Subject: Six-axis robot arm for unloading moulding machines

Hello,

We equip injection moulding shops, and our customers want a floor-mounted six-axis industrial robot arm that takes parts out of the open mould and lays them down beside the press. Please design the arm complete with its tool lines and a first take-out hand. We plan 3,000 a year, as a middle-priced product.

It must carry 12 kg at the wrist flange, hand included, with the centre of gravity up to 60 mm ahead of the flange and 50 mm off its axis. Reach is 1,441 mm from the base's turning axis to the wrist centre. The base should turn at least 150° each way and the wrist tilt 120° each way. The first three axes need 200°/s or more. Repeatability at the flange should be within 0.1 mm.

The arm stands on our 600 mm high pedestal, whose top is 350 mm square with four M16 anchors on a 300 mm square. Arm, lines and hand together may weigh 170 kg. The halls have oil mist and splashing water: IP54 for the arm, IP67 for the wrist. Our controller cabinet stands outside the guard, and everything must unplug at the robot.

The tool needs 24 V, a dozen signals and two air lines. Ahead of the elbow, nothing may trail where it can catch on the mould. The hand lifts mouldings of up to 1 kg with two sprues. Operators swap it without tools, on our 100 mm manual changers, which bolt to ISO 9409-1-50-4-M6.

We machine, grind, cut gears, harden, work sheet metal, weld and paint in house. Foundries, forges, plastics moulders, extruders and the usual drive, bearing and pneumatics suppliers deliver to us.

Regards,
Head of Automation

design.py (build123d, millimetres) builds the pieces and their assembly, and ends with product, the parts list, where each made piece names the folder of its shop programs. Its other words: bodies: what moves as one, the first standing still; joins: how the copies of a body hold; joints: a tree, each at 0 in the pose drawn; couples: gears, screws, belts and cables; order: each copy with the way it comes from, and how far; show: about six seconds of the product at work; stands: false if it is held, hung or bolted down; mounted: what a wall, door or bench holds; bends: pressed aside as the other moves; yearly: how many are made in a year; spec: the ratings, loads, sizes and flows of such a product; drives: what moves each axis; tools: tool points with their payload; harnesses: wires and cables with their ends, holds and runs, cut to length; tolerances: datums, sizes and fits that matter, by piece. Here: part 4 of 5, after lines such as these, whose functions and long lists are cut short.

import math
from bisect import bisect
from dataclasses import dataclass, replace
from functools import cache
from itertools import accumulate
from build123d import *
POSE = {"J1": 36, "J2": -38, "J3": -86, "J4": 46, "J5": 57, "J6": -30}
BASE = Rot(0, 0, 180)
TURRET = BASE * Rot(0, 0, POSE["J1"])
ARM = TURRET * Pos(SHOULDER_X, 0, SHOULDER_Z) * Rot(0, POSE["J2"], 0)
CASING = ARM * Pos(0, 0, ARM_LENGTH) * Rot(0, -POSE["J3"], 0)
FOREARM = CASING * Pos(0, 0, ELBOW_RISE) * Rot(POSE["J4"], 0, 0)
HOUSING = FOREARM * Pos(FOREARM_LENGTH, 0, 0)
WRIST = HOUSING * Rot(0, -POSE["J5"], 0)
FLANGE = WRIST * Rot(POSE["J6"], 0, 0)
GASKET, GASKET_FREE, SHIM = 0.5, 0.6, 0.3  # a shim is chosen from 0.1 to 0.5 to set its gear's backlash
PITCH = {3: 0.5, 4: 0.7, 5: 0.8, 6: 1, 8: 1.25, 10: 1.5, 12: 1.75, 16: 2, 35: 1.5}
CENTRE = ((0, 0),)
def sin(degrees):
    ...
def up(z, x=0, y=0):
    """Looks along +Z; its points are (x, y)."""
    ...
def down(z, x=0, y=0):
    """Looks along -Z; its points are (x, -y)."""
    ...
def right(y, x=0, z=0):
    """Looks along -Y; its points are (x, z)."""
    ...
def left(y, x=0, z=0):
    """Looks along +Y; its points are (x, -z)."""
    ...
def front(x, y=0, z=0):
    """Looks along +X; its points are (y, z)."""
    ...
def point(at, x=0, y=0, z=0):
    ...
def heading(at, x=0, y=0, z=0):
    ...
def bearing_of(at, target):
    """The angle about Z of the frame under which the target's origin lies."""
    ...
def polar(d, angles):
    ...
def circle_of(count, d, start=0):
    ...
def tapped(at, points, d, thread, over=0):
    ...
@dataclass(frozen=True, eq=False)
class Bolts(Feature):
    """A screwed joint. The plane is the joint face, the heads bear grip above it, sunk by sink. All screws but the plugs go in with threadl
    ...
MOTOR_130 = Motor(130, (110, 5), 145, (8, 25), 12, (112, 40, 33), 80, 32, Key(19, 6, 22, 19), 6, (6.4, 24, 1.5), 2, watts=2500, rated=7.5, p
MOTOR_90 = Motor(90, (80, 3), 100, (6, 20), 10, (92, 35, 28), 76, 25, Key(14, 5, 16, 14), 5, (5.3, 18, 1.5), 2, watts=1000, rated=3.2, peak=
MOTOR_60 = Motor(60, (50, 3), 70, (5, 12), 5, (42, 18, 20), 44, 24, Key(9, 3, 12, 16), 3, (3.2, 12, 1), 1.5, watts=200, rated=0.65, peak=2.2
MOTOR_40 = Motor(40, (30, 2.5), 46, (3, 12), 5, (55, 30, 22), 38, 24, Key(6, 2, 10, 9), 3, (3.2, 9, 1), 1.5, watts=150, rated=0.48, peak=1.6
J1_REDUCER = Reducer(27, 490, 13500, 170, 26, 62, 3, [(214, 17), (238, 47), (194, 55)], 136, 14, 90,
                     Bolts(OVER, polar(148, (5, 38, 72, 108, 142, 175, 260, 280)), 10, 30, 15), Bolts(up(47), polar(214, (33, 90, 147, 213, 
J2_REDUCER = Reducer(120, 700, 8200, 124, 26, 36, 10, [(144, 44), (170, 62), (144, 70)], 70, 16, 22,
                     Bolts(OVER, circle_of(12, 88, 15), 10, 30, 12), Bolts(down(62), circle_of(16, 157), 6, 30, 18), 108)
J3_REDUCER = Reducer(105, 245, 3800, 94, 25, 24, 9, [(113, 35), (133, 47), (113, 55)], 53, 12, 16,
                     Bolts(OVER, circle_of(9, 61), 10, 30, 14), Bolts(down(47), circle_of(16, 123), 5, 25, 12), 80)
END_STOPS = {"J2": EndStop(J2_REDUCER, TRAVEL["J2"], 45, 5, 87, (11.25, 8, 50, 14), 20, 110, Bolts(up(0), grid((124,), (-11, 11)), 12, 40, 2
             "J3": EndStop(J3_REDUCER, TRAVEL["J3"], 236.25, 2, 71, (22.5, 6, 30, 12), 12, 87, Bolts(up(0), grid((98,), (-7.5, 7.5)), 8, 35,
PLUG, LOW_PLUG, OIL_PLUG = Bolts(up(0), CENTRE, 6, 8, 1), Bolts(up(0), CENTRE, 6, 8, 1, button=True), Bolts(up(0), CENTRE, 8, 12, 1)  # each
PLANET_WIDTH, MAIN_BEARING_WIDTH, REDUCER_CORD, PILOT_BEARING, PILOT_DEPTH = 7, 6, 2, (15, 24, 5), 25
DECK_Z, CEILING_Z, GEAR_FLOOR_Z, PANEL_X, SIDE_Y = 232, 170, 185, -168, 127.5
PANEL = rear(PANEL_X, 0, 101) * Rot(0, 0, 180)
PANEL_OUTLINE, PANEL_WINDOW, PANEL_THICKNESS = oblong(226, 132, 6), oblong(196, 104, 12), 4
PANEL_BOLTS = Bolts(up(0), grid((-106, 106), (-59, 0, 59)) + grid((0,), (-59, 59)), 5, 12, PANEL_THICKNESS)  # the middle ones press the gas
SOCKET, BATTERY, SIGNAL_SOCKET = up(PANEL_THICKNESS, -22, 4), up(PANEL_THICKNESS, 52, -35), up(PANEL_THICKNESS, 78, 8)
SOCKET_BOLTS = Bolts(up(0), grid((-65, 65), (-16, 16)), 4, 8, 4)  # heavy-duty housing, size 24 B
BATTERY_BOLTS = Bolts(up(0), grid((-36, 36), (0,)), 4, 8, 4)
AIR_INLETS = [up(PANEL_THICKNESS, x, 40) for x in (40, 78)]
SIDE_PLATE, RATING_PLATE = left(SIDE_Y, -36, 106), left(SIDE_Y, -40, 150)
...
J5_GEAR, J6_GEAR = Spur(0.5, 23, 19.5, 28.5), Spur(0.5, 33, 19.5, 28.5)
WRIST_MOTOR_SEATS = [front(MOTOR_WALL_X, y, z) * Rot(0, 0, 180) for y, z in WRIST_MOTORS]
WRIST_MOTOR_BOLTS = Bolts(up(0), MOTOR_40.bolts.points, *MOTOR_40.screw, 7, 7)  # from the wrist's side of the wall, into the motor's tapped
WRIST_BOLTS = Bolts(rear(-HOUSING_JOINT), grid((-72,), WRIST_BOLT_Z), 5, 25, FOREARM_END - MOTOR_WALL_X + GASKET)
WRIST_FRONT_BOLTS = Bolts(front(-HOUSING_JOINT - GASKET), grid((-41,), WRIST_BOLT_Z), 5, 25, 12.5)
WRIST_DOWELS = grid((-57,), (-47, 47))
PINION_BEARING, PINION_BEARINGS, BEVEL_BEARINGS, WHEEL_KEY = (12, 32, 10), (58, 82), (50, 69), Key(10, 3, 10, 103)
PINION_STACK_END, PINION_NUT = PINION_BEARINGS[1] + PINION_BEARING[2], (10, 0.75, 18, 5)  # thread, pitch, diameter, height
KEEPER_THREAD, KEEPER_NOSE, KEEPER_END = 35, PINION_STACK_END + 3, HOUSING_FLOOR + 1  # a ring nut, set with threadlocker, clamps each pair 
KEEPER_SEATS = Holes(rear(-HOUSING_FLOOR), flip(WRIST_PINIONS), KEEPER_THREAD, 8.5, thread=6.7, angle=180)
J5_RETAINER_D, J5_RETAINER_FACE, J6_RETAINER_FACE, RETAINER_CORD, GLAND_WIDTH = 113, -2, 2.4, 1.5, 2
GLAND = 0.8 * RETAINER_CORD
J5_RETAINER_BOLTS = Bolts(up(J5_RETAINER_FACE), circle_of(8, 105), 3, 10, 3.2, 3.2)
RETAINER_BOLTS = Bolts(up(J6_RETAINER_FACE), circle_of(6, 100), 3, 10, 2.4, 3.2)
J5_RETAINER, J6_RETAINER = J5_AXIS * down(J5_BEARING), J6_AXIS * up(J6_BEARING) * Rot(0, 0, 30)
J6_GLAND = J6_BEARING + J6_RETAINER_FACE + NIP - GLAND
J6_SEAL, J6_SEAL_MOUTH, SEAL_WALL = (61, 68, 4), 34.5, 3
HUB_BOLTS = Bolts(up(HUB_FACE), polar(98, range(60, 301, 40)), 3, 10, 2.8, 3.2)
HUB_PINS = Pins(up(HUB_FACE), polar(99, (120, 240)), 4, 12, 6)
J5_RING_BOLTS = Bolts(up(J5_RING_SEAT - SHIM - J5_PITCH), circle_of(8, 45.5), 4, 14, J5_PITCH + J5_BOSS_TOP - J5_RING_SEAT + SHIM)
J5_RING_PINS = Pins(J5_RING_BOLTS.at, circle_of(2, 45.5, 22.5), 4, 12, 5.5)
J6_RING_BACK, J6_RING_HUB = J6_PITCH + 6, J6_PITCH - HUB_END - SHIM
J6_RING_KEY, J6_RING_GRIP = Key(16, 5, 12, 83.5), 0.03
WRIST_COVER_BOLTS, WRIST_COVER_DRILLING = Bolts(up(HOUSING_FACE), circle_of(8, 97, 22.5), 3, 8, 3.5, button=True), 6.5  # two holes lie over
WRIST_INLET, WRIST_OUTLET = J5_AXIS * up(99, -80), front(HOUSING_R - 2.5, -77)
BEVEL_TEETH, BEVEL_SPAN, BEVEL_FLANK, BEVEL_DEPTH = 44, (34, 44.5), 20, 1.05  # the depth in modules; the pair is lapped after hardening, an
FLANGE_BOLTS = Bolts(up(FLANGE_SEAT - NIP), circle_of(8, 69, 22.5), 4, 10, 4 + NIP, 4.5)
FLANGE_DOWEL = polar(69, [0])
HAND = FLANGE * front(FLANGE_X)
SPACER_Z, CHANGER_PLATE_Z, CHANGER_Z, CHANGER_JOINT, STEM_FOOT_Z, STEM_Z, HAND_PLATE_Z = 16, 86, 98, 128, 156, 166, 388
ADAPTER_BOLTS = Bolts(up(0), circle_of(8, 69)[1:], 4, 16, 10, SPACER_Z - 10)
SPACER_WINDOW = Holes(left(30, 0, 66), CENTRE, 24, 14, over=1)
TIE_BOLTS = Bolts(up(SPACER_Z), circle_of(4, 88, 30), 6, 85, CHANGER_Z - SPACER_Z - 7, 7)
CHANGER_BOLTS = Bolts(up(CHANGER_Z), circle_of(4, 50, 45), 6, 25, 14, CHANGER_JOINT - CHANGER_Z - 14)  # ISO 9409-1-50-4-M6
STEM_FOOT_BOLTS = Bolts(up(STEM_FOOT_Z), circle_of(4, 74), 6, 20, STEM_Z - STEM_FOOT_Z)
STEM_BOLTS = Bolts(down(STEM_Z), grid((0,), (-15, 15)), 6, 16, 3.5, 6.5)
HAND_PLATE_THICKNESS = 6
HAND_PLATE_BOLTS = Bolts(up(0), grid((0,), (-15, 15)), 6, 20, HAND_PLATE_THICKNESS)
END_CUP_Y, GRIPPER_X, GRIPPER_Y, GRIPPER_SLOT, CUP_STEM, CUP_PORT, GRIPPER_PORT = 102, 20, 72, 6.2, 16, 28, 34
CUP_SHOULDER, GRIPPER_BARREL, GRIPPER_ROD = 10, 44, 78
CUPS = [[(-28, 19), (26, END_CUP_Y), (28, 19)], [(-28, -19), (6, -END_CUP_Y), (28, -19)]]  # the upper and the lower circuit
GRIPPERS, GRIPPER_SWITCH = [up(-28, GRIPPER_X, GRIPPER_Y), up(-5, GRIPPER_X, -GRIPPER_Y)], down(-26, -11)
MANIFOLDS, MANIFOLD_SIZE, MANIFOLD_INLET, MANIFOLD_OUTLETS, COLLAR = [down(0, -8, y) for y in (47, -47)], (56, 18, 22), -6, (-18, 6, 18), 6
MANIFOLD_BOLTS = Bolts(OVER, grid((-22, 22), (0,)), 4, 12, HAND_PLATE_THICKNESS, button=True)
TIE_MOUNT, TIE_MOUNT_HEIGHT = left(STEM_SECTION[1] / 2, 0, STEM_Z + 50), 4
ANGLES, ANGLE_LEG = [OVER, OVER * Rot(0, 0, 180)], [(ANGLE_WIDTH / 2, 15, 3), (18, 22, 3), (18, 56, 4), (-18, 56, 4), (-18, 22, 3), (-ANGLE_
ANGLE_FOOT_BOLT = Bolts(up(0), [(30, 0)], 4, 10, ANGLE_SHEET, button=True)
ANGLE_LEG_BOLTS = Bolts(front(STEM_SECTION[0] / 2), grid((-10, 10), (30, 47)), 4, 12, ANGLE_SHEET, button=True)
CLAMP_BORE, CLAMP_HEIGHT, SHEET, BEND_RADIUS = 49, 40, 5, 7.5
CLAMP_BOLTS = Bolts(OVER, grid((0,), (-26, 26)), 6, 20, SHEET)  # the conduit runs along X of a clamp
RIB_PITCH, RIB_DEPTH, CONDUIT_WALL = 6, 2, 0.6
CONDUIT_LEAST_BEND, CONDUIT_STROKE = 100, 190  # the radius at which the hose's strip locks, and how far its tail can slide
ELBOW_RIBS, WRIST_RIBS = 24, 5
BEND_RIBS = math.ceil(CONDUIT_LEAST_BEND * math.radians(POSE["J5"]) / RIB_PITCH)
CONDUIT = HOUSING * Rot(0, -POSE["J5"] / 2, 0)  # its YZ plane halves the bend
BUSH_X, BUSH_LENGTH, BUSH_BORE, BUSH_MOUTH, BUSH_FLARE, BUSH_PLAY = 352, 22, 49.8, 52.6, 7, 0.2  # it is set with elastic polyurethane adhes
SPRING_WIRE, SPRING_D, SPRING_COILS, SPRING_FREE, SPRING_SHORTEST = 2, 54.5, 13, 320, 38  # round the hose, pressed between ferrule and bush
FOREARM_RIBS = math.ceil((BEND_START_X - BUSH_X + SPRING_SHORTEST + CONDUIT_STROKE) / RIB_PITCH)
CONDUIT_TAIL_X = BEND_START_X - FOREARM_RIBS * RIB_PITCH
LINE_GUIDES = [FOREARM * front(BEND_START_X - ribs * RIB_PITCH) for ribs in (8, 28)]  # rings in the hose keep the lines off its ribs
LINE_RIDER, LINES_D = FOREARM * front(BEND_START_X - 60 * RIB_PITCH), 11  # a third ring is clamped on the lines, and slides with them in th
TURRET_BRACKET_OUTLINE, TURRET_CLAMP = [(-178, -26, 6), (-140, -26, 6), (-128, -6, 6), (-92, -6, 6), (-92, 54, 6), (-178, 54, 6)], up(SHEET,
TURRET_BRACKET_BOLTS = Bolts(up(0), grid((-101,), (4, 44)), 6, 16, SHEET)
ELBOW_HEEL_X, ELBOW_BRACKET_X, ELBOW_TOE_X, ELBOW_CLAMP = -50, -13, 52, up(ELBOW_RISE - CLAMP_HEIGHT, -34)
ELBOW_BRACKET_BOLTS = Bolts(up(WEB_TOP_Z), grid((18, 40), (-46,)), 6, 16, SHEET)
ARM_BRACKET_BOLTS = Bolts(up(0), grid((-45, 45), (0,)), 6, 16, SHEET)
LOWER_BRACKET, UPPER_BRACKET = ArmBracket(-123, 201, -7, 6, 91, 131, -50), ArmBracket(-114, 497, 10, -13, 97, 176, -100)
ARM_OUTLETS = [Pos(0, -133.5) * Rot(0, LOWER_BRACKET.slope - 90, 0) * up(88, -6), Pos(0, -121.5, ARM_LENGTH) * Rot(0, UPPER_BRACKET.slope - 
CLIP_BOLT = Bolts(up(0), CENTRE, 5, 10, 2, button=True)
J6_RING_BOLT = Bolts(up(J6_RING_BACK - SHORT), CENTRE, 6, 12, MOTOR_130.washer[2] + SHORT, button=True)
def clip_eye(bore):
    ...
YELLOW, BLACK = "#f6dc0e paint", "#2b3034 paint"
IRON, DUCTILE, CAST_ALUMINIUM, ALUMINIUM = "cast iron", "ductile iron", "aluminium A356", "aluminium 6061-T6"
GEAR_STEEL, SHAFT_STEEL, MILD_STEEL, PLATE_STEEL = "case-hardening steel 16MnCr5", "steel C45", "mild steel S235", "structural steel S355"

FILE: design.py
MADE = {name: {"folder": name.lower().replace(" ", "_"), "material": material, "finish": finish} for material, finish, names in [
    (IRON, BLACK, ["Base"]),
    (DUCTILE, YELLOW, ["Turret"]),
    (CAST_ALUMINIUM, YELLOW, ["Lower arm", "Elbow casing", "Forearm", "Forearm cover"]),
    (CAST_ALUMINIUM, BLACK, ["Pinion housing", "Wrist housing", "Wrist body"]),
    ("ABS", "#f6dc0e plastic", ["J2 motor cover", "J3 motor cover"]),
    ("ABS", "#25292c plastic", ["J4 motor cover"]),
    (GEAR_STEEL, "steel", ["J1 pinion", "J1 centre gear", "J4 motor gear", "J4 pinion shaft", "J4 ring gear", "J5 motor gear", "J6 motor gear", "J5 wheel", "J6 wheel",
                           "Wrist pinion", "J5 ring gear", "J6 ring gear", "J6 bevel shaft", "J6 hollow shaft"]),
    (SHAFT_STEEL, "blackened steel", ["J1 pipe", "J4 hollow shaft", "J4 bearing retainer", "J4 seal collar", "J5 hub", "Tool flange"]),
    (SHAFT_STEEL, "steel", ["Inner sleeve", "Outer sleeve", "J6 spacer", "J4 pinion spacer", "Pinion keeper"]),
    ("steel DC01", "steel", ["J4 shim", "J5 shim", "J5 clamp shim"]),
    (MILD_STEEL, "blackened steel", ["Casing pipe"]),
    ("stainless steel 304", "stainless steel", ["Tie post"]),
    (ALUMINIUM, "black anodised aluminium", ["J4 rear cover", "J5 retainer", "Wrist retainer", "Wrist cover"]),
    (ALUMINIUM, BLACK, ["Rear closure"]),
    (ALUMINIUM, "aluminium", ["Tool adapter", "Changer plate", "Stem foot", "Hand stem", "Hand plate", "Rating plate"]),
    ("phenolic laminate", "#8a5524 plastic", ["Insulating spacer"]),
    (MILD_STEEL, BLACK, ["Connector panel", "Side plate"]),
    (PLATE_STEEL, "blackened steel", ["J2 stop finger", "J2 stop dog", "J3 stop finger", "J3 stop dog"]),
    ("alloy steel 42CrMo4", BLACK, ["J1 stop block"]),
    (PLATE_STEEL, BLACK, ["J1 stop", "Turret bracket", "Lower conduit bracket", "Upper conduit bracket", "Elbow bracket", "Cable guard"]),
    ("card", "#3a3d40 card", ["J4 gasket", "Wrist gasket"]),  # oil-proof fibre jointing
    ("cork", "#3a3530 cork", ["Forearm gasket", "Panel gasket", "Side plate gasket"]),  # rubber-bonded cork
    (MILD_STEEL, "blackened steel", ["Stem angle"]),
    ("PA6", "black plastic", ["Conduit bush"]),
] for name in names}
MADE["Wrist housing"]["threads"] = KEEPER_SEATS.threads()
MADE["Pinion keeper"]["threads"] = [{"male": True, "d": KEEPER_THREAD, "pitch": PITCH[KEEPER_THREAD], "from": [0, 0, KEEPER_END], "to": [0, 0, KEEPER_NOSE]}]

# ---------------------------------------------------------------- assembly: each step names its copies, their body and their place
BOUGHT, PLACES, BODIES, JOINS, MOTORS, CLIP_COPIES = {}, {}, {"base": []}, [], {}, {}
ALONG, AGAINST = (0, 0, 1), (0, 0, -1)


def last(name):
    return f"{name}-{len(PLACES[name])}"


def put(name, body, places, way=ALONG, travel=150, on=None, by="press"):
    """A step that brings copies of a piece from the side of way, a direction of their own frame. With on, they are joined to that piece."""
    places, copies = places if isinstance(places, list) else [places], []
    for at in places:
        PLACES.setdefault(name, []).append(at)
        copies.append(last(name))
    BODIES.setdefault(body, []).extend(copies)
    JOINS.extend([copy, last(on), by] for copy in copies if on)
    return {"put": copies, "from": heading(places[0], *way), "travel": travel}


def unit(*steps):
    return {**steps[0], "put": [copy for step in steps for copy in step["put"]]}


def group(name, steps, at, way=ALONG, travel=250):
    return [{"group": name, "steps": steps}, {"put": [f"@{name}"], "from": heading(at, *way), "travel": travel}]


def buy(name, sold_as, holes=(), **facts):
    BOUGHT[name] = {"bought": sold_as, **facts, **({"threads": [thread for h in holes for thread in h.threads()]} if holes else {})}
    return name


def threaded(d, pitch, to):
    """A bought part's thread from its origin: a shank reaches down, a nut up."""
    return [{"male": to < 0, "d": d, "pitch": pitch, "from": [0, 0, 0], "to": [0, 0, to]}]


def screws(bolts, body, frame, travel=0, sealed=False):
    size = f"M{bolts.d}x{bolts.length}"
    special = {"material": "steel", "finish": "blackened steel", "threads": threaded(bolts.d, PITCH[bolts.d], -bolts.length)}
    if sealed:  # its hole may open into a gear room
        name = buy(f"Sealing screw {size}", f"socket head cap screw {size}, class 12.9, with a captive seal under the head and sealant on the thread", **special)
    elif bolts.button:
        name = buy(f"Button screw {size}", f"ISO7380 {size}")
    elif bolts.length == FOREARM_BOLTS.length:  # a length between the standard's steps
        name = buy(f"Screw {size}", f"socket head cap screw {size}, class 12.9", **special)
    else:
        name = buy(f"Screw {size}", f"ISO4762 {size} 12.9", finish="blackened steel")
    return put(name, body, bolts.on(frame).heads(), travel=travel or bolts.length + bolts.sink + 2)


def by_way(step, at, *moves):
    """A step whose way out is several straight moves in a frame."""
    return {"put": step["put"], "path": [heading(at, *move) for move in moves]}


def washer(size, body, at):
    return put(buy("Washer {}x{}x{}".format(*size), "wide washer {} x {} x {}".format(*size), material="steel"), body, at, travel=20)


def locknut(name, size, body, at):
    thread, pitch, _, height = size
    return put(buy(name, f"self-locking slotted bearing nut M{thread}x{pitch}, with a spring-steel friction ring", material="steel", threads=threaded(thread, pitch, height)), body, at)


def plugged(bolt, body, at):
    size = bolt.d + 0.2, bolt.d + 4, bolt.grip
    seal = buy("Sealing washer {}x{}x{}".format(*size), "sealing washer DIN 7603 A {} x {} x {}".format(*size), material="copper")
    return [put(seal, body, at, travel=20), screws(bolt, body, at)]


def gasket(name, body, at, travel=150):
    """A gasket is drawn at its free thickness, into both faces that squeeze it."""
    return put(name, body, at * up((GASKET - GASKET_FREE) / 2), travel=travel)


def dowels(body, at, points, on):
    return put(buy("Dowel", "ISO2338 4x12"), body, [at * up(-6, x, y) for x, y in points], travel=20, on=on)


def pinned(pins, body, frame, on):
    name = buy(f"Dowel {pins.d}x{pins.length}", f"hardened parallel pin ISO 8734, {pins.d} m6 x {pins.length}", material="steel")
    return put(name, body, [frame * pins.at * up(-pins.depth, x, y) for x, y in pins.points], travel=pins.length + 15, on=on)


def key_in(key, body, at, shaft):
    name = buy(f"Key {key.w}x{key.length}", f"parallel key DIN 6885 A {key.w} x {key.w} x {key.length}", material="steel")
    return put(name, body, at * key.seat.at, travel=10, on=shaft, by="glue")


def o_ring(bore, cord, body, at, way=ALONG):
    return put(buy(f"O-ring {bore:g}x{cord:g}", f"ORING {bore:g}x{cord:g}", material="rubber NBR"), body, at, way, 60)


def lip_seal(size, body, at, on, way=ALONG):
    """The wrist's thin seals are no stock sizes: the seal maker moulds them to order."""
    name = buy("Lip seal {}x{}x{}".format(*size), "rotary shaft lip seal {} x {} x {} NBR".format(*size), material="rubber NBR", finish="black rubber")
    return put(name, body, at, way, on=on)


def bearing(kind, size, inner, outer, at, way=ALONG):
    label, sold_as = "{}x{}x{}".format(*size), "{} {} x {} x {}".format(kind, *size)
    return unit(put(buy(f"Inner ring {label}", sold_as, material="steel"), inner, at, way), put(buy(f"Outer ring {label}", sold_as, material="steel"), outer, at))


def grommet(name, sold_as, body, places, on, way=ALONG):
    return put(buy(name, sold_as, material="rubber NBR", finish="black rubber"), body, places, way, on=on)


def lining(name, body, at, on):
    return put(buy(name, f"self-adhesive polyamide wear film, {LINING} thick", material="PA6", finish="white plastic"), body, at, travel=260, on=on, by="glue")


def clip(where, body):
    bore, at = CLIPS[where]
    name = buy(f"Cable clip {bore}", f"cushioned P-clip {bore} mm, for M5", material="steel", finish="blackened steel")
    steps = [put(name, body, at, travel=120), screws(CLIP_BOLT, body, at, 120)]
    CLIP_COPIES[where] = last(name)
    return steps


def conduit_clamp(name, body, at):
    return [put(buy(name, f"{name.lower()}: hinged clip for {CLAMP_BORE} mm corrugated conduit", [CLAMP_BOLTS.tapped()], material="PA6", finish="black plastic"), body, at), screws(CLAMP_BOLTS, body, at)]


def meshed(seat, gear, mate, mate_gear):
    """A spur gear's place, turned about its axis until a gap meets the mate's tooth."""
    same_way = math.copysign(1, Plane(seat).z_dir.dot(Plane(mate).z_dir))
    return seat * Rot(0, 0, bearing_of(seat, mate) - (180 - same_way * bearing_of(mate, seat) * mate_gear.teeth) / gear.teeth)

def motor_steps(axis, motor, body, at, rotor, gear, gear_end, screw_length, wide=True):
    """A motor is given its O-ring, key and gear on the bench."""
    size, turning = motor.side, f"{axis} rotor"
    sold_as = f"AC servo motor {size} mm, 200 V {motor.watts} W, {motor.rated} N m ({motor.peak} peak), to {motor.rpm} rpm, with 24 V holding brake, absolute encoder and shaft seal"
    steps = [unit(put(buy(f"Motor {size} stator", sold_as, [WRIST_MOTOR_BOLTS.tapped()] * (motor is MOTOR_40), finish="#1c1e20 paint", grams=round(0.56 * motor.grams)), body, at),
                  put(buy(f"Motor {size} rotor", sold_as, [motor.end_hole], material="steel", grams=round(0.24 * motor.grams)), turning, rotor),
                  put(buy(f"Motor {size} shaft seal", sold_as, material="rubber FKM", finish="black rubber"), body, at * up(motor.pilot[1] - motor.seal_seat[1])),
                  put(buy(f"Motor {size} brake", sold_as, finish="#1c1e20 paint", grams=round(0.17 * motor.grams)), body, at),
                  put(buy(f"Motor {size} encoder board", sold_as, finish="#1d6b3a plastic", grams=round(0.004 * motor.grams)), body, at),
                  put(buy(f"Motor {size} encoder cap", sold_as, finish="#c0281e plastic", grams=round(0.026 * motor.grams)), body, at)),
             o_ring(*motor.o_ring, body, at * up(-0.4 * motor.cord)), key_in(motor.key, turning, rotor, f"Motor {size} rotor"), put(gear, turning, rotor)]
    if wide:
        steps.append(washer(motor.washer, turning, rotor * up(gear_end)))
    grip = gear_end - motor.shaft + (motor.washer[2] if wide else 0)
    steps.append(screws(Bolts(up(motor.shaft), CENTRE, motor.end_screw, screw_length, grip), turning, rotor))
    MOTORS[axis] = {part: last(f"Motor {size} {part}") for part in ("stator", "rotor", "encoder cap")} | {"kind": motor, "at": at}
    return [*group(f"{axis} motor", steps, at, AGAINST), screws(WRIST_MOTOR_BOLTS if motor is MOTOR_40 else motor.bolts, body, at, sealed=True)]


def reducer_name(axis, r):
    return f"{axis} cycloidal reducer {r.ratio}:1, {r.rated} N m, with main bearings and lip seal"


def reducer_steps(axis, r, outer, inner, *sun):
    """Outer and inner are the body and the place of the case and of the carrier."""
    (case, at), (carrier, turned_to), sold_as, steel = outer, inner, reducer_name(axis, r), {"material": "steel"}
    return [unit(put(buy(f"{axis} reducer case", sold_as, [r.case_bolts.tapped()] * (r is J1_REDUCER), finish=BLACK, grams=round(0.38 * r.grams), **steel), case, at),
                 put(buy(f"{axis} reducer carrier", sold_as, [r.carrier_bolts.tapped()], grams=round(0.35 * r.grams), **steel), carrier, turned_to),
                 put(buy(f"{axis} main bearing", sold_as, grams=round(0.02 * r.grams), **steel), case, [at * up(r.plate - MAIN_BEARING_WIDTH), at * up(r.back)]),
                 put(buy(f"{axis} cycloid disc", sold_as, grams=round(0.085 * r.grams), **steel), carrier, [turned_to * place for place in r.discs]),
                 put(buy(f"{axis} crankshaft", sold_as, **steel), carrier, [turned_to * Pos(x, y) for x, y in circle_of(3, r.cranks)]),
                 put(buy(f"{axis} reducer seal", sold_as, material="rubber NBR", finish="black rubber"), case, at * up(r.start + 1)), *sun),
            o_ring(r.spigot - 2 * REDUCER_CORD + 0.4, REDUCER_CORD, case, at * up(r.face + 4)),
            o_ring(*r.o_ring, carrier, at * up(0.4 * REDUCER_CORD), AGAINST)]


J1, J2, J3, J4, J5 = BASE * J1_AXIS, TURRET * J2_AXIS, CASING * J3_AXIS, CASING * J4_AXIS, HOUSING * J5_AXIS
J4_OUT, J5_OUT, J6, J6_OUT, GEAR_CASE, BACK = FOREARM * front(0), WRIST * J5_AXIS, WRIST * J6_AXIS, FLANGE * J6_AXIS, CASING * SLANT, BASE * PANEL
J2_INPUT, J3_INPUT = 106, 95  # from the motor's face to the end of the input gear
J4_RING, J5_RING = J4_OUT * down(J4_PITCH_X), J5_OUT * up(J5_PITCH)
BEVEL_SHAFT = J5_OUT * Rot(0, 0, 180 / BEVEL_TEETH - POSE["J6"])
J6_RING = BEVEL_SHAFT * down(J6_PITCH)
J4_PINION = J4_HYPOID.pinion_at(CASING * J4_MESH, J4_RING)
J5_PINION, J6_PINION = WRIST_HYPOID.pinion_at(HOUSING * J5_MESH, J5_RING), WRIST_HYPOID.pinion_at(HOUSING * J6_MESH, J6_RING)
J5_MOTOR, J6_MOTOR = (FOREARM * seat for seat in WRIST_MOTOR_SEATS)
PLATE = HAND * up(HAND_PLATE_Z)
CLIPS = {"base": (17, BASE * BASE_CLIPS[0]), "tool lines": (10, BASE * BASE_CLIPS[1]), "turret": (15, TURRET * TURRET_CLIPS[0]), "shoulder": (13, TURRET * TURRET_CLIPS[1]),
         "arm foot": (13, ARM * ARM_CLIPS[0]), "arm head": (12, ARM * ARM_CLIPS[1]), "elbow": (12, CASING * CASING_CLIPS[0]), "web": (6, CASING * CASING_CLIPS[1]),
         "J5 clip": (5, FOREARM * FOREARM_CLIPS[0] * Rot(0, 0, -FOREARM_CLIP_TURN)), "J6 clip": (5, FOREARM * FOREARM_CLIPS[1] * Rot(0, 0, FOREARM_CLIP_TURN))}
CLAMPS = [TURRET * up(LUG_Z) * TURRET_CLAMP, *[ARM * b.seat * b.clamp_seat for b in (LOWER_BRACKET, UPPER_BRACKET)], CASING * ELBOW_CLAMP]


def base_steps():
    motor = BASE * J1_MOTOR
    sun = buy("J1 sun gear", reducer_name("J1", J1_REDUCER), [J1_WHEEL_BOLTS.tapped()], material="steel")
    return [
        put("Base", "base", BASE), lip_seal((60, 72, 8), "base", BASE * up(GEAR_FLOOR_Z - 8), "Base"),
        *group("J1 reducer", [*reducer_steps("J1", J1_REDUCER, ("base", J1), ("turret", TURRET * J1_AXIS), put(sun, "J1 centre gear", J1)),
                              *group("centre gear", [put("J1 centre gear", "J1 centre gear", J1),
                                                     bearing("ball bearing 6812,", J1_WHEEL_BEARING, "turret", "J1 centre gear", J1 * up(J1_WHEEL_BEARING_Z), AGAINST)], J1),
                              screws(J1_WHEEL_BOLTS, "J1 centre gear", J1)], BASE),
        screws(J1_REDUCER.case_bolts, "base", J1), put("J1 pipe", "turret", J1, AGAINST, on="J1 reducer carrier"),
        # The J1 motor hangs in the base, and is changed from below.
        *motor_steps("J1", MOTOR_90, "base", motor, meshed(motor, J1_PINION, J1, J1_WHEEL), "J1 pinion", J1_PINION.end, 20),
        *clip("base", "base"), *clip("tool lines", "base"),
        put("J1 stop block", "base", BASE * STOP_BLOCK), screws(STOP_BLOCK_BOLTS, "base", BASE * STOP_BLOCK),
        gasket("Side plate gasket", "base", BASE * SIDE_PLATE),
        put("Side plate", "base", BASE * SIDE_PLATE * up(GASKET)), screws(SIDE_PLATE_BOLTS, "base", BASE * SIDE_PLATE * up(GASKET)),
        put(buy("Hose fitting", "push-in fitting M6 for 6 mm hose", material="brass", finish="nickel", threads=threaded(6, PITCH[6], -6)), "base", [BASE * at for at in GREASE_FITTINGS], travel=190),
        put(buy("Grease port", "bulkhead grease port M6 with hose tail and screw cap", material="steel", finish="blackened steel", threads=threaded(6, PITCH[6], -9)), "base", [BASE * at for at in GREASE_PORTS]),
        put(buy("Earth screw", f"ISO4762 M{EARTH_BOLT.d}x{EARTH_BOLT.length}", finish="zinc steel"), "base", EARTH_BOLT.on(BASE * EARTH).heads(), travel=190),
        put("Rating plate", "base", BASE * RATING_PLATE, on="Base", by="glue"),
    ]


def arm_hub_steps(axis, seat, r, carrier):
    hub, pilot = ARM * seat, buy(f"{axis} pilot bearing", reducer_name(axis, r), material="steel")
    return [put(pilot, "lower arm", hub * down(r.face + PILOT_DEPTH), on="Lower arm", by="glue"),
            *group(f"{axis} reducer", reducer_steps(axis, r, ("lower arm", hub), carrier), hub, AGAINST),
            put(f"{axis} stop dog", "lower arm", hub * END_STOPS[axis].dog_seat, AGAINST), *[screws(bolts, "lower arm", hub) for bolts in END_STOPS[axis].case_bolts],
            pinned(END_STOPS[axis].dog_pins, "lower arm", hub, "Lower arm")]


def stop_finger_steps(axis, body, at, link):
    """Fingers and dogs are screwed on first; a reamer is then run through them and their link together, and the dowels are driven."""
    return [put(f"{axis} stop finger", body, at), screws(END_STOPS[axis].bolts, body, at), pinned(END_STOPS[axis].pins, body, at, link)]


def turret_steps():
    gear, motor = buy("J2 input gear", reducer_name("J2", J2_REDUCER), material="steel"), TURRET * J2_MOTOR
    eye = buy("Lifting eye", "eye bolt DIN 580 M8", material="steel", finish="zinc steel", threads=threaded(8, PITCH[8], -13))
    return [
        o_ring(8, REDUCER_CORD, "turret", TURRET * J1_AXIS * up(0.4 * REDUCER_CORD, *J1_GREASE_WAYS[1]), AGAINST),
        *group("turret", [put("Turret", "turret", TURRET), put("J1 stop", "turret", TURRET * STOP, (0, 1, 0)), screws(STOP_BOLTS, "turret", TURRET)], TURRET),
        screws(J1_REDUCER.carrier_bolts, "turret", TURRET * J1_AXIS), *plugged(PLUG, "turret", TURRET * J1_OUTLET), put(eye, "turret", [TURRET * at for at in EYES], travel=20),
        *stop_finger_steps("J2", "turret", TURRET * J2_FINGER, "Turret"), *clip("turret", "turret"), *clip("shoulder", "turret"), *plugged(PLUG, "turret", TURRET * J2_INLET),
        *group("lower arm", [
            put("Lower arm", "lower arm", ARM), put("Earth screw", "lower arm", EARTH_BOLT.on(ARM * ARM_EARTH).heads()),
            *[grommet(f"{shape} window grommet", f"{shape.lower()} edge grommet for a wall of {ARM_WALL} mm", "lower arm", ARM * left(ARM_FACE_Y), "Lower arm") for shape in ("Round", "Oval")],
            *arm_hub_steps("J2", *ARM_HUBS[0], ("turret", J2)), *arm_hub_steps("J3", *ARM_HUBS[1], ("elbow", J3)),
            *clip("arm foot", "lower arm"), *clip("arm head", "lower arm"), *[step for at in ARM_OUTLETS for step in plugged(LOW_PLUG, "lower arm", ARM * at)]], J2),
        screws(J2_REDUCER.carrier_bolts, "turret", J2),
        *motor_steps("J2", MOTOR_130, "turret", motor, motor, gear, J2_INPUT, 85, wide=False),
    ]


def pinion_unit_steps():
    motor = GEAR_CASE * J4_MOTOR
    inner, outer = (J4_PINION * up(z) for z in J4_PINION_BEARINGS)
    return [
        put("Pinion housing", "elbow", GEAR_CASE),
        bearing("taper roller bearing 30203,", J4_PINION_BEARING, "J4 pinion", "elbow", inner, AGAINST), put("J4 pinion shaft", "J4 pinion", J4_PINION, AGAINST),
        put("J4 pinion spacer", "J4 pinion", J4_PINION),
        bearing("taper roller bearing 30203,", J4_PINION_BEARING, "J4 pinion", "elbow", outer * down(J4_PINION_BEARING[2]), AGAINST),
        locknut("Locknut", J4_NUT, "J4 pinion", outer * up(J4_PINION_BEARING[2])),
        put(buy("Sealing cap", "end cap seal 40 x 7 NBR", material="rubber NBR", finish="black rubber"), "elbow", GEAR_CASE * up(J4_BOSS_TOP - 7), on="Pinion housing"),
        *motor_steps("J4", MOTOR_60, "elbow", motor, meshed(motor, J4_GEAR, J4_PINION, J4_WHEEL), "J4 motor gear", J4_GEAR.end, 8),
    ]


def elbow_steps():
    gear, motor = buy("J3 input gear", reducer_name("J3", J3_REDUCER), material="steel"), CASING * J3_MOTOR
    return [
        *group("elbow casing", [
            put("Elbow casing", "elbow", CASING),
            bearing("crossed roller bearing", (110, 135, 12), "forearm", "elbow", J4 * up(J4_BEARING_X), AGAINST),
            put("J4 bearing retainer", "elbow", J4, AGAINST, 320), screws(J4_RETAINER_BOLTS, "elbow", J4),
            *group("J4 shaft", [put("J4 hollow shaft", "forearm", J4_OUT), lining("Shaft lining", "forearm", J4_OUT, "J4 hollow shaft"), put("J4 shim", "forearm", J4_RING * J4_RING_BOLTS.at),
                                put("J4 ring gear", "forearm", J4_RING), screws(J4_RING_BOLTS, "forearm", J4_RING)], J4, AGAINST),
            lip_seal((120, 140, 8), "elbow", J4 * down(BARREL_FRONT - 1), "Elbow casing", AGAINST), o_ring(106.4, 2, "forearm", J4_OUT * up(J4_GROOVE_X + 1.4)), put("J4 seal collar", "forearm", J4_OUT),
            gasket("J4 gasket", "elbow", GEAR_CASE * up(J4_FACE)), {"group": "J4 pinion unit", "steps": pinion_unit_steps()},
            by_way({"put": ["@J4 pinion unit"]}, GEAR_CASE, (2.7, 0, 0), (0, 0, 250)),  # it goes in behind the ring gear and slides into mesh
            dowels("elbow", GEAR_CASE * up(J4_FACE), J4_DOWELS, "Elbow casing"), screws(J4_HOUSING_BOLTS, "elbow", GEAR_CASE),
            *group("J4 rear cover", [put("J4 rear cover", "elbow", J4), lip_seal((85, 100, 8), "elbow", J4 * up(135), "J4 rear cover"), o_ring(158.4, 2, "elbow", J4 * up(139.4))], J4, AGAINST),
            screws(REAR_COVER_BOLTS, "elbow", J4), *plugged(LOW_PLUG, "elbow", J4 * J4_OUTLET),
            *group("casing pipe", [put("Rear closure", "elbow", J4), put("Casing pipe", "elbow", J4, on="Rear closure", by="glue"), lining("Pipe lining", "elbow", J4, "Casing pipe"),
                                   grommet("Pipe edge guard", f"edge guard ring for a {PIPE_D} mm tube", "elbow", J4 * up(PIPE_END), "Casing pipe"),
                                   grommet("Grommet", f"split cable grommet for a {CLOSURE_CABLES.d} hole, {CLOSURE_WALL} long", "elbow", [J4 * at for at in GROMMETS], "Rear closure", AGAINST)], J4, AGAINST), screws(CLOSURE_BOLTS, "elbow", J4),
            *plugged(OIL_PLUG, "elbow", CASING * J4_INLET), *plugged(PLUG, "elbow", CASING * J3_INLET), screws(BLANKING_SCREW, "elbow", CASING), *clip("elbow", "elbow"), *clip("web", "elbow"),
            *stop_finger_steps("J3", "elbow", CASING * J3_FINGER, "Elbow casing"),
            *[grommet(f"{axis} lead grommet", f"sleeve grommet for a {WEB_WINDOW} hole, {wall + 1.5} long", "elbow", CASING * at, "Elbow casing") for axis, (at, wall) in zip(("J3", "J4"), WEB_WINDOWS)],
            put("Cable guard", "elbow", CASING * right(WEB_BACK_Y)), screws(GUARD_BOLTS, "elbow", CASING * right(WEB_BACK_Y))], J3, AGAINST),
        screws(J3_REDUCER.carrier_bolts, "elbow", J3),
        *motor_steps("J3", MOTOR_90, "elbow", motor, motor, gear, J3_INPUT, 80, wide=False),
    ]


def wrist_pinion_steps(body, at):
    """A hypoid pinion is given its bearings, back to back on two sleeves that are ground as a pair. It turns as it is pushed into mesh."""
    kind, (inner, outer) = ("angular contact ball bearing 7201 B, 40 degrees,", PINION_BEARING, body, "forearm"), (at * up(z) for z in PINION_BEARINGS)
    built, brought = group(body, [put("Wrist pinion", body, at), bearing(*kind, inner), put("Inner sleeve", body, at), put("Outer sleeve", "forearm", at),
                                  bearing(*kind, outer), key_in(WHEEL_KEY, body, at, "Wrist pinion")], at, travel=105)
    return [built, brought | {"lead": WRIST_HYPOID.lead, "at": point(at)}, put("Pinion keeper", "forearm", at)]


def wheel_steps(name, body, at):
    return [put(name, body, at), locknut("Pinion nut", PINION_NUT, body, at * up(J5_WHEEL.end))]


def retainer_steps(name, gland, size, bolts, body, inner, at):
    """gland: where the O-ring's room begins, from the bearing's face."""
    return [bearing("crossed roller bearing", size, inner, body, at * up(-size[2])), o_ring(size[1], RETAINER_CORD, body, at * up(gland + GLAND / 2)),
            put(name, body, at), screws(bolts, body, at), lip_seal((83, 92, 4), body, at * bolts.at * down(bolts.grip + bolts.sink), name, AGAINST)]


def wrist_body_steps():
    return [
        put("Wrist body", "wrist", WRIST), lip_seal(J6_SEAL, "wrist", J6 * up(J6_SEAL_MOUTH - J6_SEAL[2]), "Wrist body"), put("J6 hollow shaft", "flange", J6_OUT),
        *retainer_steps("Wrist retainer", J6_GLAND - J6_BEARING, J6_BEARING_SIZE, RETAINER_BOLTS, "wrist", "flange", WRIST * J6_RETAINER),
        o_ring(76, 1.5, "flange", J6_OUT * up(FLANGE_SEAT - 0.6)),
        *group("tool flange", [put("Tool flange", "flange", J6_OUT), dowels("flange", HAND, FLANGE_DOWEL, "Tool flange")], J6_OUT), screws(FLANGE_BOLTS, "flange", J6_OUT),
        put("J6 bevel shaft", "J6 bevel", BEVEL_SHAFT), put(buy("Mitre shim", f"precision shim ring 17 x 21 x {SHIM}", material="steel"), "J6 bevel", BEVEL_SHAFT * up(BEVEL_BEARINGS[0] - SHIM)),
        o_ring(89, 1.5, "wrist", J5_OUT * up(HUB_FACE - 0.6)), pinned(HUB_PINS, "wrist", J5_OUT, "Wrist body"),
        *group("J5 hub", [put("J5 hub", "wrist", J5_OUT), pinned(J5_RING_PINS, "wrist", J5_RING, "J5 hub"),
                          bearing("ball bearing 6903,", (17, 30, 7), "J6 bevel", "wrist", J5_OUT * up(BEVEL_BEARINGS[0]), AGAINST),
                          put("J6 spacer", "J6 bevel", BEVEL_SHAFT), bearing("ball bearing 6903,", (17, 30, 7), "J6 bevel", "wrist", J5_OUT * up(BEVEL_BEARINGS[1]))], J5_OUT),
        screws(HUB_BOLTS, "wrist", J5_OUT), put(buy("J6 shim", f"shim ring DIN 988 16 x 22 x {SHIM}", material="steel"), "J6 bevel", BEVEL_SHAFT * up(HUB_END)),
        key_in(J6_RING_KEY, "J6 bevel", BEVEL_SHAFT, "J6 bevel shaft"),
    ]


def wrist_housing_steps():
    return [
        put("Wrist housing", "forearm", HOUSING), *retainer_steps("J5 retainer", J5_RETAINER_FACE, J5_BEARING_SIZE, J5_RETAINER_BOLTS, "forearm", "wrist", HOUSING * J5_RETAINER),
        put("J5 shim", "wrist", J5_OUT * up(J5_RING_SEAT)), put("J5 ring gear", "wrist", J5_RING),
        *wrist_pinion_steps("J5 pinion", J5_PINION), *wrist_pinion_steps("J6 pinion", J6_PINION),
        *wheel_steps("J5 wheel", "J5 pinion", J5_PINION), *wheel_steps("J6 wheel", "J6 pinion", J6_PINION),
        dowels("forearm", HOUSING * WRIST_BOLTS.at, WRIST_DOWELS, "Wrist housing"), gasket("Wrist gasket", "forearm", HOUSING * WRIST_BOLTS.at),
    ]


def wrist_steps():
    return [
        *group("wrist housing", wrist_housing_steps(), FOREARM, (1, 0, 0)), screws(WRIST_BOLTS, "forearm", HOUSING, 220), screws(WRIST_FRONT_BOLTS, "forearm", HOUSING, 200),
        *group("wrist body", [*wrist_body_steps(), put("J5 clamp shim", "wrist", J5_OUT * up(J5_RING_SEAT - SHIM))], J5, AGAINST), screws(J5_RING_BOLTS, "wrist", J5_RING, 50),
        put("J6 ring gear", "J6 bevel", J6_RING, AGAINST, 60, on="J6 bevel shaft"), washer(MOTOR_130.washer, "J6 bevel", BEVEL_SHAFT * up(J6_RING_BACK)), screws(J6_RING_BOLT, "J6 bevel", BEVEL_SHAFT),
        *group("wrist cover", [put("Wrist cover", "forearm", J5), o_ring(85.4, 1.5, "forearm", J5 * up(HOUSING_FACE - 1.5), AGAINST)], J5, travel=60), screws(WRIST_COVER_BOLTS, "forearm", J5, 60),
        *plugged(LOW_PLUG, "forearm", HOUSING * WRIST_INLET), *plugged(LOW_PLUG, "forearm", HOUSING * WRIST_OUTLET),
    ]


def wrist_motor_steps(axis, at, gear, pinion, wheel):
    """A wrist motor is lowered into the forearm, then pushed forward into its seat."""
    built, brought, screwed = motor_steps(axis, MOTOR_40, "forearm", at, meshed(at, gear, pinion, wheel), f"{axis} motor gear", gear.end, 12)
    return [built, by_way(brought, FOREARM, (-40, 0, 0), (0, -120, 0)), screwed]

def forearm_steps():
    """The two screws in the motor room are driven through the motors' empty seats."""
    in_trough, in_motor_room = (replace(FOREARM_BOLTS, points=[p for p in FOREARM_BOLTS.points if (p[0] > FLOOR_Y) == side]) for side in (True, False))
    hard = buy("Forearm washer", "hardened washer ISO 7092, {} x {} x {}, 300 HV".format(*FOREARM_WASHER), material="steel")

    def washers(bolts):
        return put(hard, "forearm", [head * up(-FOREARM_WASHER[2]) for head in bolts.on(J4_OUT).heads()], travel=220)

    return [
        dowels("forearm", J4_OUT * up(FOREARM_ROOT), FOREARM_DOWEL, "J4 hollow shaft"),
        *group("bushed forearm", [put("Forearm", "forearm", FOREARM), put("Conduit bush", "forearm", J4_OUT * up(BUSH_X), AGAINST, on="Forearm", by="glue")], FOREARM, (1, 0, 0), 150),
        washers(in_trough), screws(in_trough, "forearm", J4_OUT, 340),
        *[by_way(step, FOREARM, (120, 0, 0), (0, -100, 0)) for step in (
            washers(in_motor_room), screws(in_motor_room, "forearm", J4_OUT),
            grommet("Motor room grommet", f"split sealing grommet for two leads, for a {ROOM_GROMMET_D} hole", "forearm", FOREARM * ROOM_GROMMET, "Forearm"))],
        *clip("J5 clip", "forearm"), *clip("J6 clip", "forearm"),
        *wrist_motor_steps("J5", J5_MOTOR, J5_GEAR, J5_PINION, J5_WHEEL), *wrist_motor_steps("J6", J6_MOTOR, J6_GEAR, J6_PINION, J6_WHEEL), *wrist_steps(),
    ]


def panel_steps():
    connector, thread = "modular heavy-duty connector, size 24 B, leading earth contact, 4 x 40 A and 20 x 16 A at 500 V, 17 x 10 A, 2 x 25 x 4 A", threaded(12, 1, -8)
    return [gasket("Panel gasket", "base", BACK * up(-GASKET)), *group("connector panel", [
        put("Connector panel", "base", BACK),
        put(buy("Battery case", "battery case with cap, 1 A fuse and four alkaline C cells, 6 V", finish="black plastic", grams=340), "base", BACK * BATTERY), screws(BATTERY_BOLTS, "base", BACK * BATTERY),
        unit(put(buy("Robot socket", connector, finish="#a9b7bd paint", grams=330), "base", BACK * SOCKET), put(buy("Cable plug", connector, finish="#a9b7bd paint", grams=480), "base", BACK * SOCKET)),
        screws(SOCKET_BOLTS, "base", BACK * SOCKET),
        put(buy("Air inlet", "bulkhead push-in fitting for 4 mm hose", material="brass", finish="brass", threads=thread), "base", [BACK * at for at in AIR_INLETS]),
        put(buy("Signal socket", "panel socket M12, 17 pins", finish="nickel", grams=20, threads=thread), "base", BACK * SIGNAL_SOCKET),
        put(buy("Bulkhead nut", "thin nut M12x1", material="brass", finish="nickel", threads=threaded(12, 1, 4)), "base",
            [BACK * at * down(-PANEL_THICKNESS) for at in (*AIR_INLETS, SIGNAL_SOCKET)])], BACK), screws(PANEL_BOLTS, "base", BACK)]


def cover_steps():
    seam, web = FOREARM * SEAM, CASING * left(WEB_FRONT_Y)
    return [
        gasket("Forearm gasket", "forearm", seam, 70), put("Forearm cover", "forearm", seam, travel=70), screws(FOREARM_COVER_BOLTS, "forearm", seam, 60),
        put("J4 motor cover", "elbow", CASING, (0, 1, 0)), *[screws(bolt, "elbow", CASING) for bolt in J4_COVER_BOLTS],
        put("J3 motor cover", "elbow", web, travel=200), screws(J3_COVER_BOLTS, "elbow", web),
        put("J2 motor cover", "turret", TURRET, (0, 1, 0), 220), *[screws(bolt, "turret", TURRET) for bolt in J2_COVER_BOLTS],
    ]


def dress_steps():
    lug, lower, upper = TURRET * up(LUG_Z), ARM * LOWER_BRACKET.seat, ARM * UPPER_BRACKET.seat
    length = (FOREARM_RIBS + BEND_RIBS + WRIST_RIBS) * RIB_PITCH
    soft, tail = {"material": "TPU", "finish": "black plastic", "flexible": True}, J4_OUT * up(CONDUIT_TAIL_X)
    hose = buy("Forearm conduit", f"interlocked strip-wound hose {CLAMP_BORE} mm with a corrugated polyurethane cover, locks at R{CONDUIT_LEAST_BEND}, cut to {length}", tube=CLAMP_BORE, grams=400, **soft)
    stub = buy("Elbow conduit", f"corrugated polyurethane hose {CLAMP_BORE} mm, cut to {ELBOW_RIBS * RIB_PITCH}", **soft)
    ferrule = buy("Conduit ferrule", f"flanged end ferrule for {CLAMP_BORE} mm corrugated hose", material="PA6", finish="black plastic")
    spring = buy("Conduit spring", f"dress pack return spring, compression, {SPRING_WIRE} x {SPRING_D} x {SPRING_FREE}, {SPRING_COILS} active coils, closed ends",
                 material="stainless steel 304", finish="stainless steel", grams=61)
    ring = buy("Line guide", f"cable centring ring for {CLAMP_BORE} mm corrugated hose", material="PA6", finish="black plastic")
    rider = buy("Line rider", f"split cable spacer that clamps on {LINES_D} mm and slides in {CLAMP_BORE} mm hose", material="PA6", finish="black plastic")
    return [
        *group("turret clamp", [put("Turret bracket", "turret", lug), *conduit_clamp("Conduit clamp", "turret", CLAMPS[0])], lug, travel=40), screws(TURRET_BRACKET_BOLTS, "turret", lug, 100),
        put("Lower conduit bracket", "lower arm", lower, travel=40), screws(ARM_BRACKET_BOLTS, "lower arm", lower), *conduit_clamp("Conduit clamp", "lower arm", CLAMPS[1]),
        put("Upper conduit bracket", "lower arm", upper, travel=40), screws(ARM_BRACKET_BOLTS, "lower arm", upper), *conduit_clamp("Swivel conduit clamp", "lower arm", CLAMPS[2]),
        {"group": "forearm hose", "steps": [put(hose, "forearm", CONDUIT), *[put(ring, "forearm", at, AGAINST, length, hose) for at in LINE_GUIDES], put(rider, "forearm", LINE_RIDER, AGAINST, length)]},
        {"put": ["@forearm hose"], "in_place": "threaded"},
        # Spring and ferrule go onto the hose's tail from behind, before the guide stands there.
        put(spring, "forearm", tail, AGAINST, 260), put(ferrule, "forearm", tail, AGAINST, 60, hose),
        {"group": "elbow clamp", "steps": [put("Elbow bracket", "elbow", CASING), *conduit_clamp("Swivel conduit guide", "elbow", CLAMPS[3]),
                                           put(stub, "elbow", CLAMPS[3] * front(RIB_PITCH, 0, CLAMP_HEIGHT), on="Swivel conduit guide", by="clamp")]},
        by_way({"put": ["@elbow clamp"]}, CASING, (-12, 0, 0), (0, 0, 250)), screws(ELBOW_BRACKET_BOLTS, "elbow", CASING),
    ]


def hand_plate_steps():
    cup, gripper = "bellows suction cup 17 mm on an M8 stem", "pneumatic sprue gripper, 12 mm bore, opened by spring, with M12x1 barrel, two nuts and a reed switch"
    manifold = buy("Vacuum manifold", "push-in manifold, one 6 mm inlet, three 4 mm outlets", [MANIFOLD_BOLTS.tapped()], finish="aluminium", grams=60)
    cups, grippers = [PLATE * up(HAND_PLATE_THICKNESS, x, y) for circuit in CUPS for x, y in circuit], [PLATE * at for at in GRIPPERS]
    nuts = [PLATE * side(z, GRIPPER_X, y) for y in (GRIPPER_Y, -GRIPPER_Y) for side, z in ((up, HAND_PLATE_THICKNESS), (down, 0))]
    return [
        put("Hand plate", "flange", PLATE),
        unit(put(buy("Cup stem", cup, material="brass", finish="nickel", threads=threaded(8, PITCH[8], -CUP_STEM) + tapped(down(-CUP_STEM), CENTRE, 5, 5).threads()), "flange", cups),
             put(buy("Suction cup", cup, material="silicone", finish="white plastic"), "flange", [at * up(CUP_SHOULDER) for at in cups])),
        put(buy("Cup nut", "thin nut ISO 4035 M8", material="steel", finish="zinc steel", threads=threaded(8, PITCH[8], 4)), "flange", [at * down(-HAND_PLATE_THICKNESS) for at in cups]),
        put(buy("Cup fitting", "push-in fitting M5 for 4 mm hose", material="brass", finish="nickel", threads=threaded(5, PITCH[5], -4)), "flange", [at * down(-CUP_STEM) for at in cups]),
        *[step for at in MANIFOLDS for step in (put(manifold, "flange", PLATE * at), screws(MANIFOLD_BOLTS, "flange", PLATE * at))],
        unit(put(buy("Sprue gripper", gripper, finish="aluminium", grams=45, threads=[{"male": True, "d": 12, "pitch": 1, "from": [0, 0, 0], "to": [0, 0, GRIPPER_BARREL]}]), "flange", grippers, (1, 0, 0), 40),
             put(buy("Gripper jaws", gripper, finish="white plastic", grams=10), "flange", grippers), put(buy("Gripper switch", gripper, finish="black plastic", grams=3), "flange", grippers),
             put(buy("Gripper nut", gripper, material="brass", finish="nickel", threads=threaded(12, 1, 4)), "flange", nuts)),
    ]


def hand_steps():
    changer, gold = "manual tool changer 100 mm, with signal contacts, and two air ports that each feed two outlets, one through a vacuum ejector", "#d9b441 paint"
    return [
        put("Tool adapter", "flange", HAND), screws(ADAPTER_BOLTS, "flange", HAND),
        put(buy("Conduit end ring", f"swivel end ring: two-part clip for {CLAMP_BORE} mm corrugated conduit", material="PA6", finish="black plastic"), "flange", HAND),
        put("Insulating spacer", "flange", HAND), grommet("Hose grommet", f"split strain-relief grommet for a {SPACER_WINDOW.d} hole", "flange", HAND * SPACER_WINDOW.at, "Insulating spacer"),
        put("Tie post", "flange", [HAND * Pos(x, y) for x, y in TIE_BOLTS.points]), put("Changer plate", "flange", HAND, on="Insulating spacer", by="glue"), screws(TIE_BOLTS, "flange", HAND),
        put(buy("Changer master", changer, finish=gold, grams=520), "flange", HAND), screws(CHANGER_BOLTS, "flange", HAND),
        *group("hand", [
            put("Stem foot", "flange", HAND), put("Hand stem", "flange", HAND), screws(STEM_BOLTS, "flange", HAND),
            put(buy("Changer tool side", changer, [STEM_FOOT_BOLTS.tapped()], finish=gold, grams=330), "flange", HAND, AGAINST), screws(STEM_FOOT_BOLTS, "flange", HAND),
            put(buy("Tie mount", "self-adhesive cable tie mount 19 x 19", material="PA6", finish="white plastic"), "flange", HAND * TIE_MOUNT, travel=30, on="Hand stem", by="glue"),
            *group("hand plate", hand_plate_steps(), PLATE), screws(HAND_PLATE_BOLTS, "flange", PLATE),
            *[step for at in ANGLES for step in (put("Stem angle", "flange", PLATE * at, travel=70), screws(ANGLE_LEG_BOLTS, "flange", PLATE * at), screws(ANGLE_FOOT_BOLT, "flange", PLATE * at))]], HAND),
    ]


ORDER = [*base_steps(), *turret_steps(), *elbow_steps(), *forearm_steps(), *panel_steps(), *cover_steps(), *dress_steps(), *hand_steps()]

# ---------------------------------------------------------------- wiring
# The controller stands in a cabinet of its own. Through the robot socket it gives:
#   200 V three-phase to each motor, from its channel of the six-axis amplifier; at top speed the largest back EMF is 183 V:
#     J2 12 A, 35 A at the peak, on the 40 A module (pins 1 to 4); its amplifier stops at 23 A, the reducer's peak;
#     J1 and J3 5.2 A, 15.5 A at the peak, J4 1.6 A, J5 and J6 1.4 A, on the 16 A module (pins 5 to 24);
#   24 V, 0.5 A to each brake, from the amplifier's brake outputs, on the 10 A module (pins 25 to 41); the brakes close by spring;
#   5 V, 0.15 A to each encoder, which answers on a screened pair, on the two signal modules beyond a blank one (pins 42 to 91). Each screen has a pin, and is earthed in the cabinet.
# The stop buttons and the gate open the cabinet's two contactors, which cut motors and brakes.
# The cells in the base give the encoders 6 V, under 1 mA, through two splices, also while the plug is pulled.
# The base is earthed by the frame's leading contact (pin 92), the lower arm by a wire from the base, and each motor's frame, with its link, by a wire of its own.
# The dress pack carries 24 V, fused at 1 A in the cabinet, fifteen signals, and air for the cups' ejector and for the sprue grippers, which open by spring.
# Its lines are 4 mm at most, so that they bear the twist of J1, and that of J4 and J6 together.
# The valves of both air lines belong to the cell.
# J1 to J4 have sealed round plugs (IP67), whose glands close on the leads' sheaths; J5 and J6 lie in a sealed room. All single wires are fine-stranded, for torsion.
MOTOR_WIRES = {130: ("M23 6", "AWG14", "AWG16"), 90: ("M17 6", "AWG16", "AWG16"), 60: ("M12 power 6", "AWG22", "AWG22"), 40: ("Micro-Fit 2x3", "AWG22", "AWG24")}  # plug, phases, brake
PHASES, BRAKE_LEADS = {"U": "red", "V": "white", "W": "black", "PE": "green-yellow"}, {"BK+": "yellow", "BK-": "blue"}
ENCODER_PLUGS = {130: "M12 8", 90: "M12 8", 60: "M8 8", 40: "Nano-Fit 2x4"}
PLUG_EXITS = {"J1": heading(BASE * J1_MOTOR * MOTOR_90.outlet, x=1), "J2": heading(TURRET, z=-1), "J3": heading(CASING, y=-1), "J4": heading(CASING, y=-1)}  # the way the leads leave the angled plugs
ENCODER_CORES = {"5V": "red", "0V": "black", "RD+": "blue", "RD-": "white", "screen": "grey", "BAT+": "orange", "BAT-": "brown"}
PHASE_PINS, BRAKE_PINS, ENCODER_PINS, EARTH_PIN = {"J2": 0, "J1": 4, "J3": 8, "J4": 12, "J5": 16, "J6": 20}, 24, 41, 92


def end(on, by, at, **facts):
    """The cable leaves along Z."""
    return {"on": on, "by": by, "at": point(at), "out": heading(at, z=1), "row": heading(at, x=1), **facts}


def angled(plug, way):
    return plug | {"exit": way, "row": list(Vector(plug["out"]).cross(Vector(way)))}


def hold(by, at):
    """The cable runs along X."""
    return {"by": by, "at": point(at), "along": heading(at, x=1)}


def in_clips(*places):
    return {where: hold(CLIP_COPIES[where], CLIPS[where][1] * Pos(clip_eye(CLIPS[where][0]))) for where in places}


def via(frame, *spots):
    return [point(frame, *spot) for spot in spots]


def round_hub(axis, d, z, angles):
    return [point(axis, x, y, z) for x, y in polar(d, angles)]


def sleeved(*way):
    """A run in a closed, oil-proof and abrasion-proof sheath."""
    return {"via": list(way), "cover": "sleeve"}


def arm_harness():
    ends = {"socket": end("Connector panel-1", f"heavy-duty {EARTH_PIN}", BACK * SOCKET * down(-10), drawn="Robot socket-1", amps=16),
            "battery": end("Battery case-1", "solder", BACK * BATTERY * down(-108), pitch=12),
            "earth": end("Earth screw-1", "ring M5", BASE * EARTH * Rot(0, 0, 180) * Rot(0, 90, 180)),
            "arm earth": end("Earth screw-2", "ring M5", ARM * ARM_EARTH * Rot(0, 0, 110) * Rot(0, 90, 180))}
    wires, cables = [["PE", f"socket.{EARTH_PIN}", "earth.1", "AWG14 PTFE flex 600 V green-yellow", 0], ["PE", "earth.1", "arm earth.1", "AWG16 PTFE flex 600 V green-yellow", 0]], []
    for pole, (net, at) in enumerate(SPLICES.items(), 1):
        ends[net] = {"by": "splice", "at": point(BASE * at), "along": heading(BASE * at, x=1)}
        wires.append([net, f"battery.{pole}", f"{net}.1", f"AWG24 {ENCODER_CORES[net]}", 0.01])
    for k, (axis, motor) in enumerate(sorted(MOTORS.items())):
        kind, cores = motor["kind"], []
        plug, phase, brake = MOTOR_WIRES[kind.side]
        for name, part, by, socket in zip((axis, f"{axis} encoder"), ("stator", "encoder cap"), (plug, ENCODER_PLUGS[kind.side]), kind.sockets):
            ends[name] = end(motor[part], by, motor["at"] * socket, keyed=f"coding key {k + 1}", fitted_in_place=k > 1)
            if axis in PLUG_EXITS:
                ends[name] = angled(ends[name], PLUG_EXITS[axis])
        wires += [[f"{axis} {net}", f"socket.{PHASE_PINS[axis] + n}", f"{axis}.{n}", f"{phase} PTFE flex 600 V {colour}", kind.amps * (net != "PE")] for n, (net, colour) in enumerate(PHASES.items(), 1)]
        wires += [[f"{axis} {net}", f"socket.{BRAKE_PINS + 2 * k + n}", f"{axis}.{4 + n}", f"{brake} PTFE flex 600 V {colour}", 0.5] for n, (net, colour) in enumerate(BRAKE_LEADS.items(), 1)]
        for n, (net, colour) in enumerate(ENCODER_CORES.items(), 1):
            pin = ENCODER_PINS + len(ENCODER_CORES) * k + n
            cores.append([net if net in SPLICES else f"{axis} {net}", str(pin), str(n), colour, 0.15 if n < 3 else 0.01])
            if net in SPLICES:  # the splice's tail shares the core's crimp
                wires.append([net, f"{net}.1", f"socket.{pin}", f"AWG26 PTFE {colour}", 0.01])
        cables.append({"kind": "6x0.14 screened twisted robot cable with drain wire", "d": 3.8, "from": "socket", "to": f"{axis} encoder", "cores": cores})
    holds = in_clips("base", "turret", "shoulder", "arm foot", "arm head", "elbow", "web", "J5 clip", "J6 clip")
    for k, (at, lead) in enumerate(zip(GROMMETS, ROOM_LEADS), 1):
        holds |= {f"J{4 + k} grommet": hold(f"Grommet-{k}", J4 * at * up(6) * Rot(0, -90, 0)),
                  f"J{4 + k} seal": hold("Motor room grommet-1", FOREARM * ROOM_GROMMET * up(-ROOM_WALL / 2, *lead) * Rot(0, -90, 0))}
    runs = [
        # The service loops let the connector panel come out by 130, clear of its battery case.
        {"via": ["socket", 300, *via(BASE, (-95, 24, 105), (-58, 60, 92), (-92, 95, 72), (-134, 66, 46), (-124, 26, 26)), "base"], "cover": "ties"},
        ["battery", 192, *via(BASE, (-20, -52, 62), (-8, -36, 30), (-36, -2, 14), (-60, 14, 16)), "base"],
        sleeved("base", 190, *via(BASE, (-20, 28, 20), (5, 66, 60)), "J1"), ["base", 170, "J1 encoder"], ["base", 85, "earth"],
        *[["base", length, net] for net, length in zip(SPLICES, (65, 73))], ["arm foot", 55, "arm earth"],
        sleeved("base", 530, *via(BASE, (-24, 15, 44), (0, 10, 110), (6, 0, 190)), *via(TURRET, (14, -12, 285), (10, -10, 350), (-8, -6, 405)), "turret"),
        sleeved("turret", 115, "J2"), sleeved("turret", 222, "J2 encoder"),
        sleeved("turret", 215, *via(TURRET, (-97, -40, 395)), "shoulder"),
        sleeved("shoulder", 490, *round_hub(J2, 226, 20, (-90, -60, -30)), *round_hub(J2, 204, 22, [5]), *round_hub(J2, 190, 24, (45, 80)), "arm foot"),
        sleeved("arm foot", 660, *via(ARM, (-62, -126, 98), (-62, -170, 200), (-66, -170, 400), (-10, -150, 510), (6, -126, 550)), "arm head"),
        sleeved("arm head", 430, *round_hub(J3, 168, 30, (-90, -135, 180, 135, 90)), "elbow"),
        sleeved("elbow", 73, "web"),
        *[sleeved("elbow", length, point(CASING * WEB_WINDOWS[0][0], z=-8), plug) for plug, length in (("J3", 140), ("J3 encoder", 210))],
        *[sleeved("web", length, point(CASING * WEB_WINDOWS[1][0], z=-18), plug) for plug, length in (("J4", 180), ("J4 encoder", 215))],
    ]
    for axis, side in (("J5", -1), ("J6", 1)):  # between the casing pipe and the hollow shaft, where they have room to wind
        winding = [point(J4, *polar(70, [180 + POSE["J4"] * k / 8 - side * (10 + (86 + 4 * side) * sin(22.5 * k) ** 2)])[0], 128 + 25 * k) for k in range(1, 9)]
        runs += [sleeved("elbow", 223 + 8 * side, *via(CASING, (104, -74, 60), (84, -52, 150)), f"{axis} grommet"),
                 sleeved(f"{axis} grommet", 302 + 2 * side, *winding, f"{axis} seal"), [f"{axis} seal", 44, f"{axis} clip"],
                 [f"{axis} clip", 124, *via(FOREARM, (470, -79, 36 * side)), axis], [f"{axis} clip", 69, f"{axis} encoder"]]
    return {"name": "Arm", "after": "@connector panel", "ends": ends, "holds": holds, "runs": runs, "wires": wires, "cables": cables}
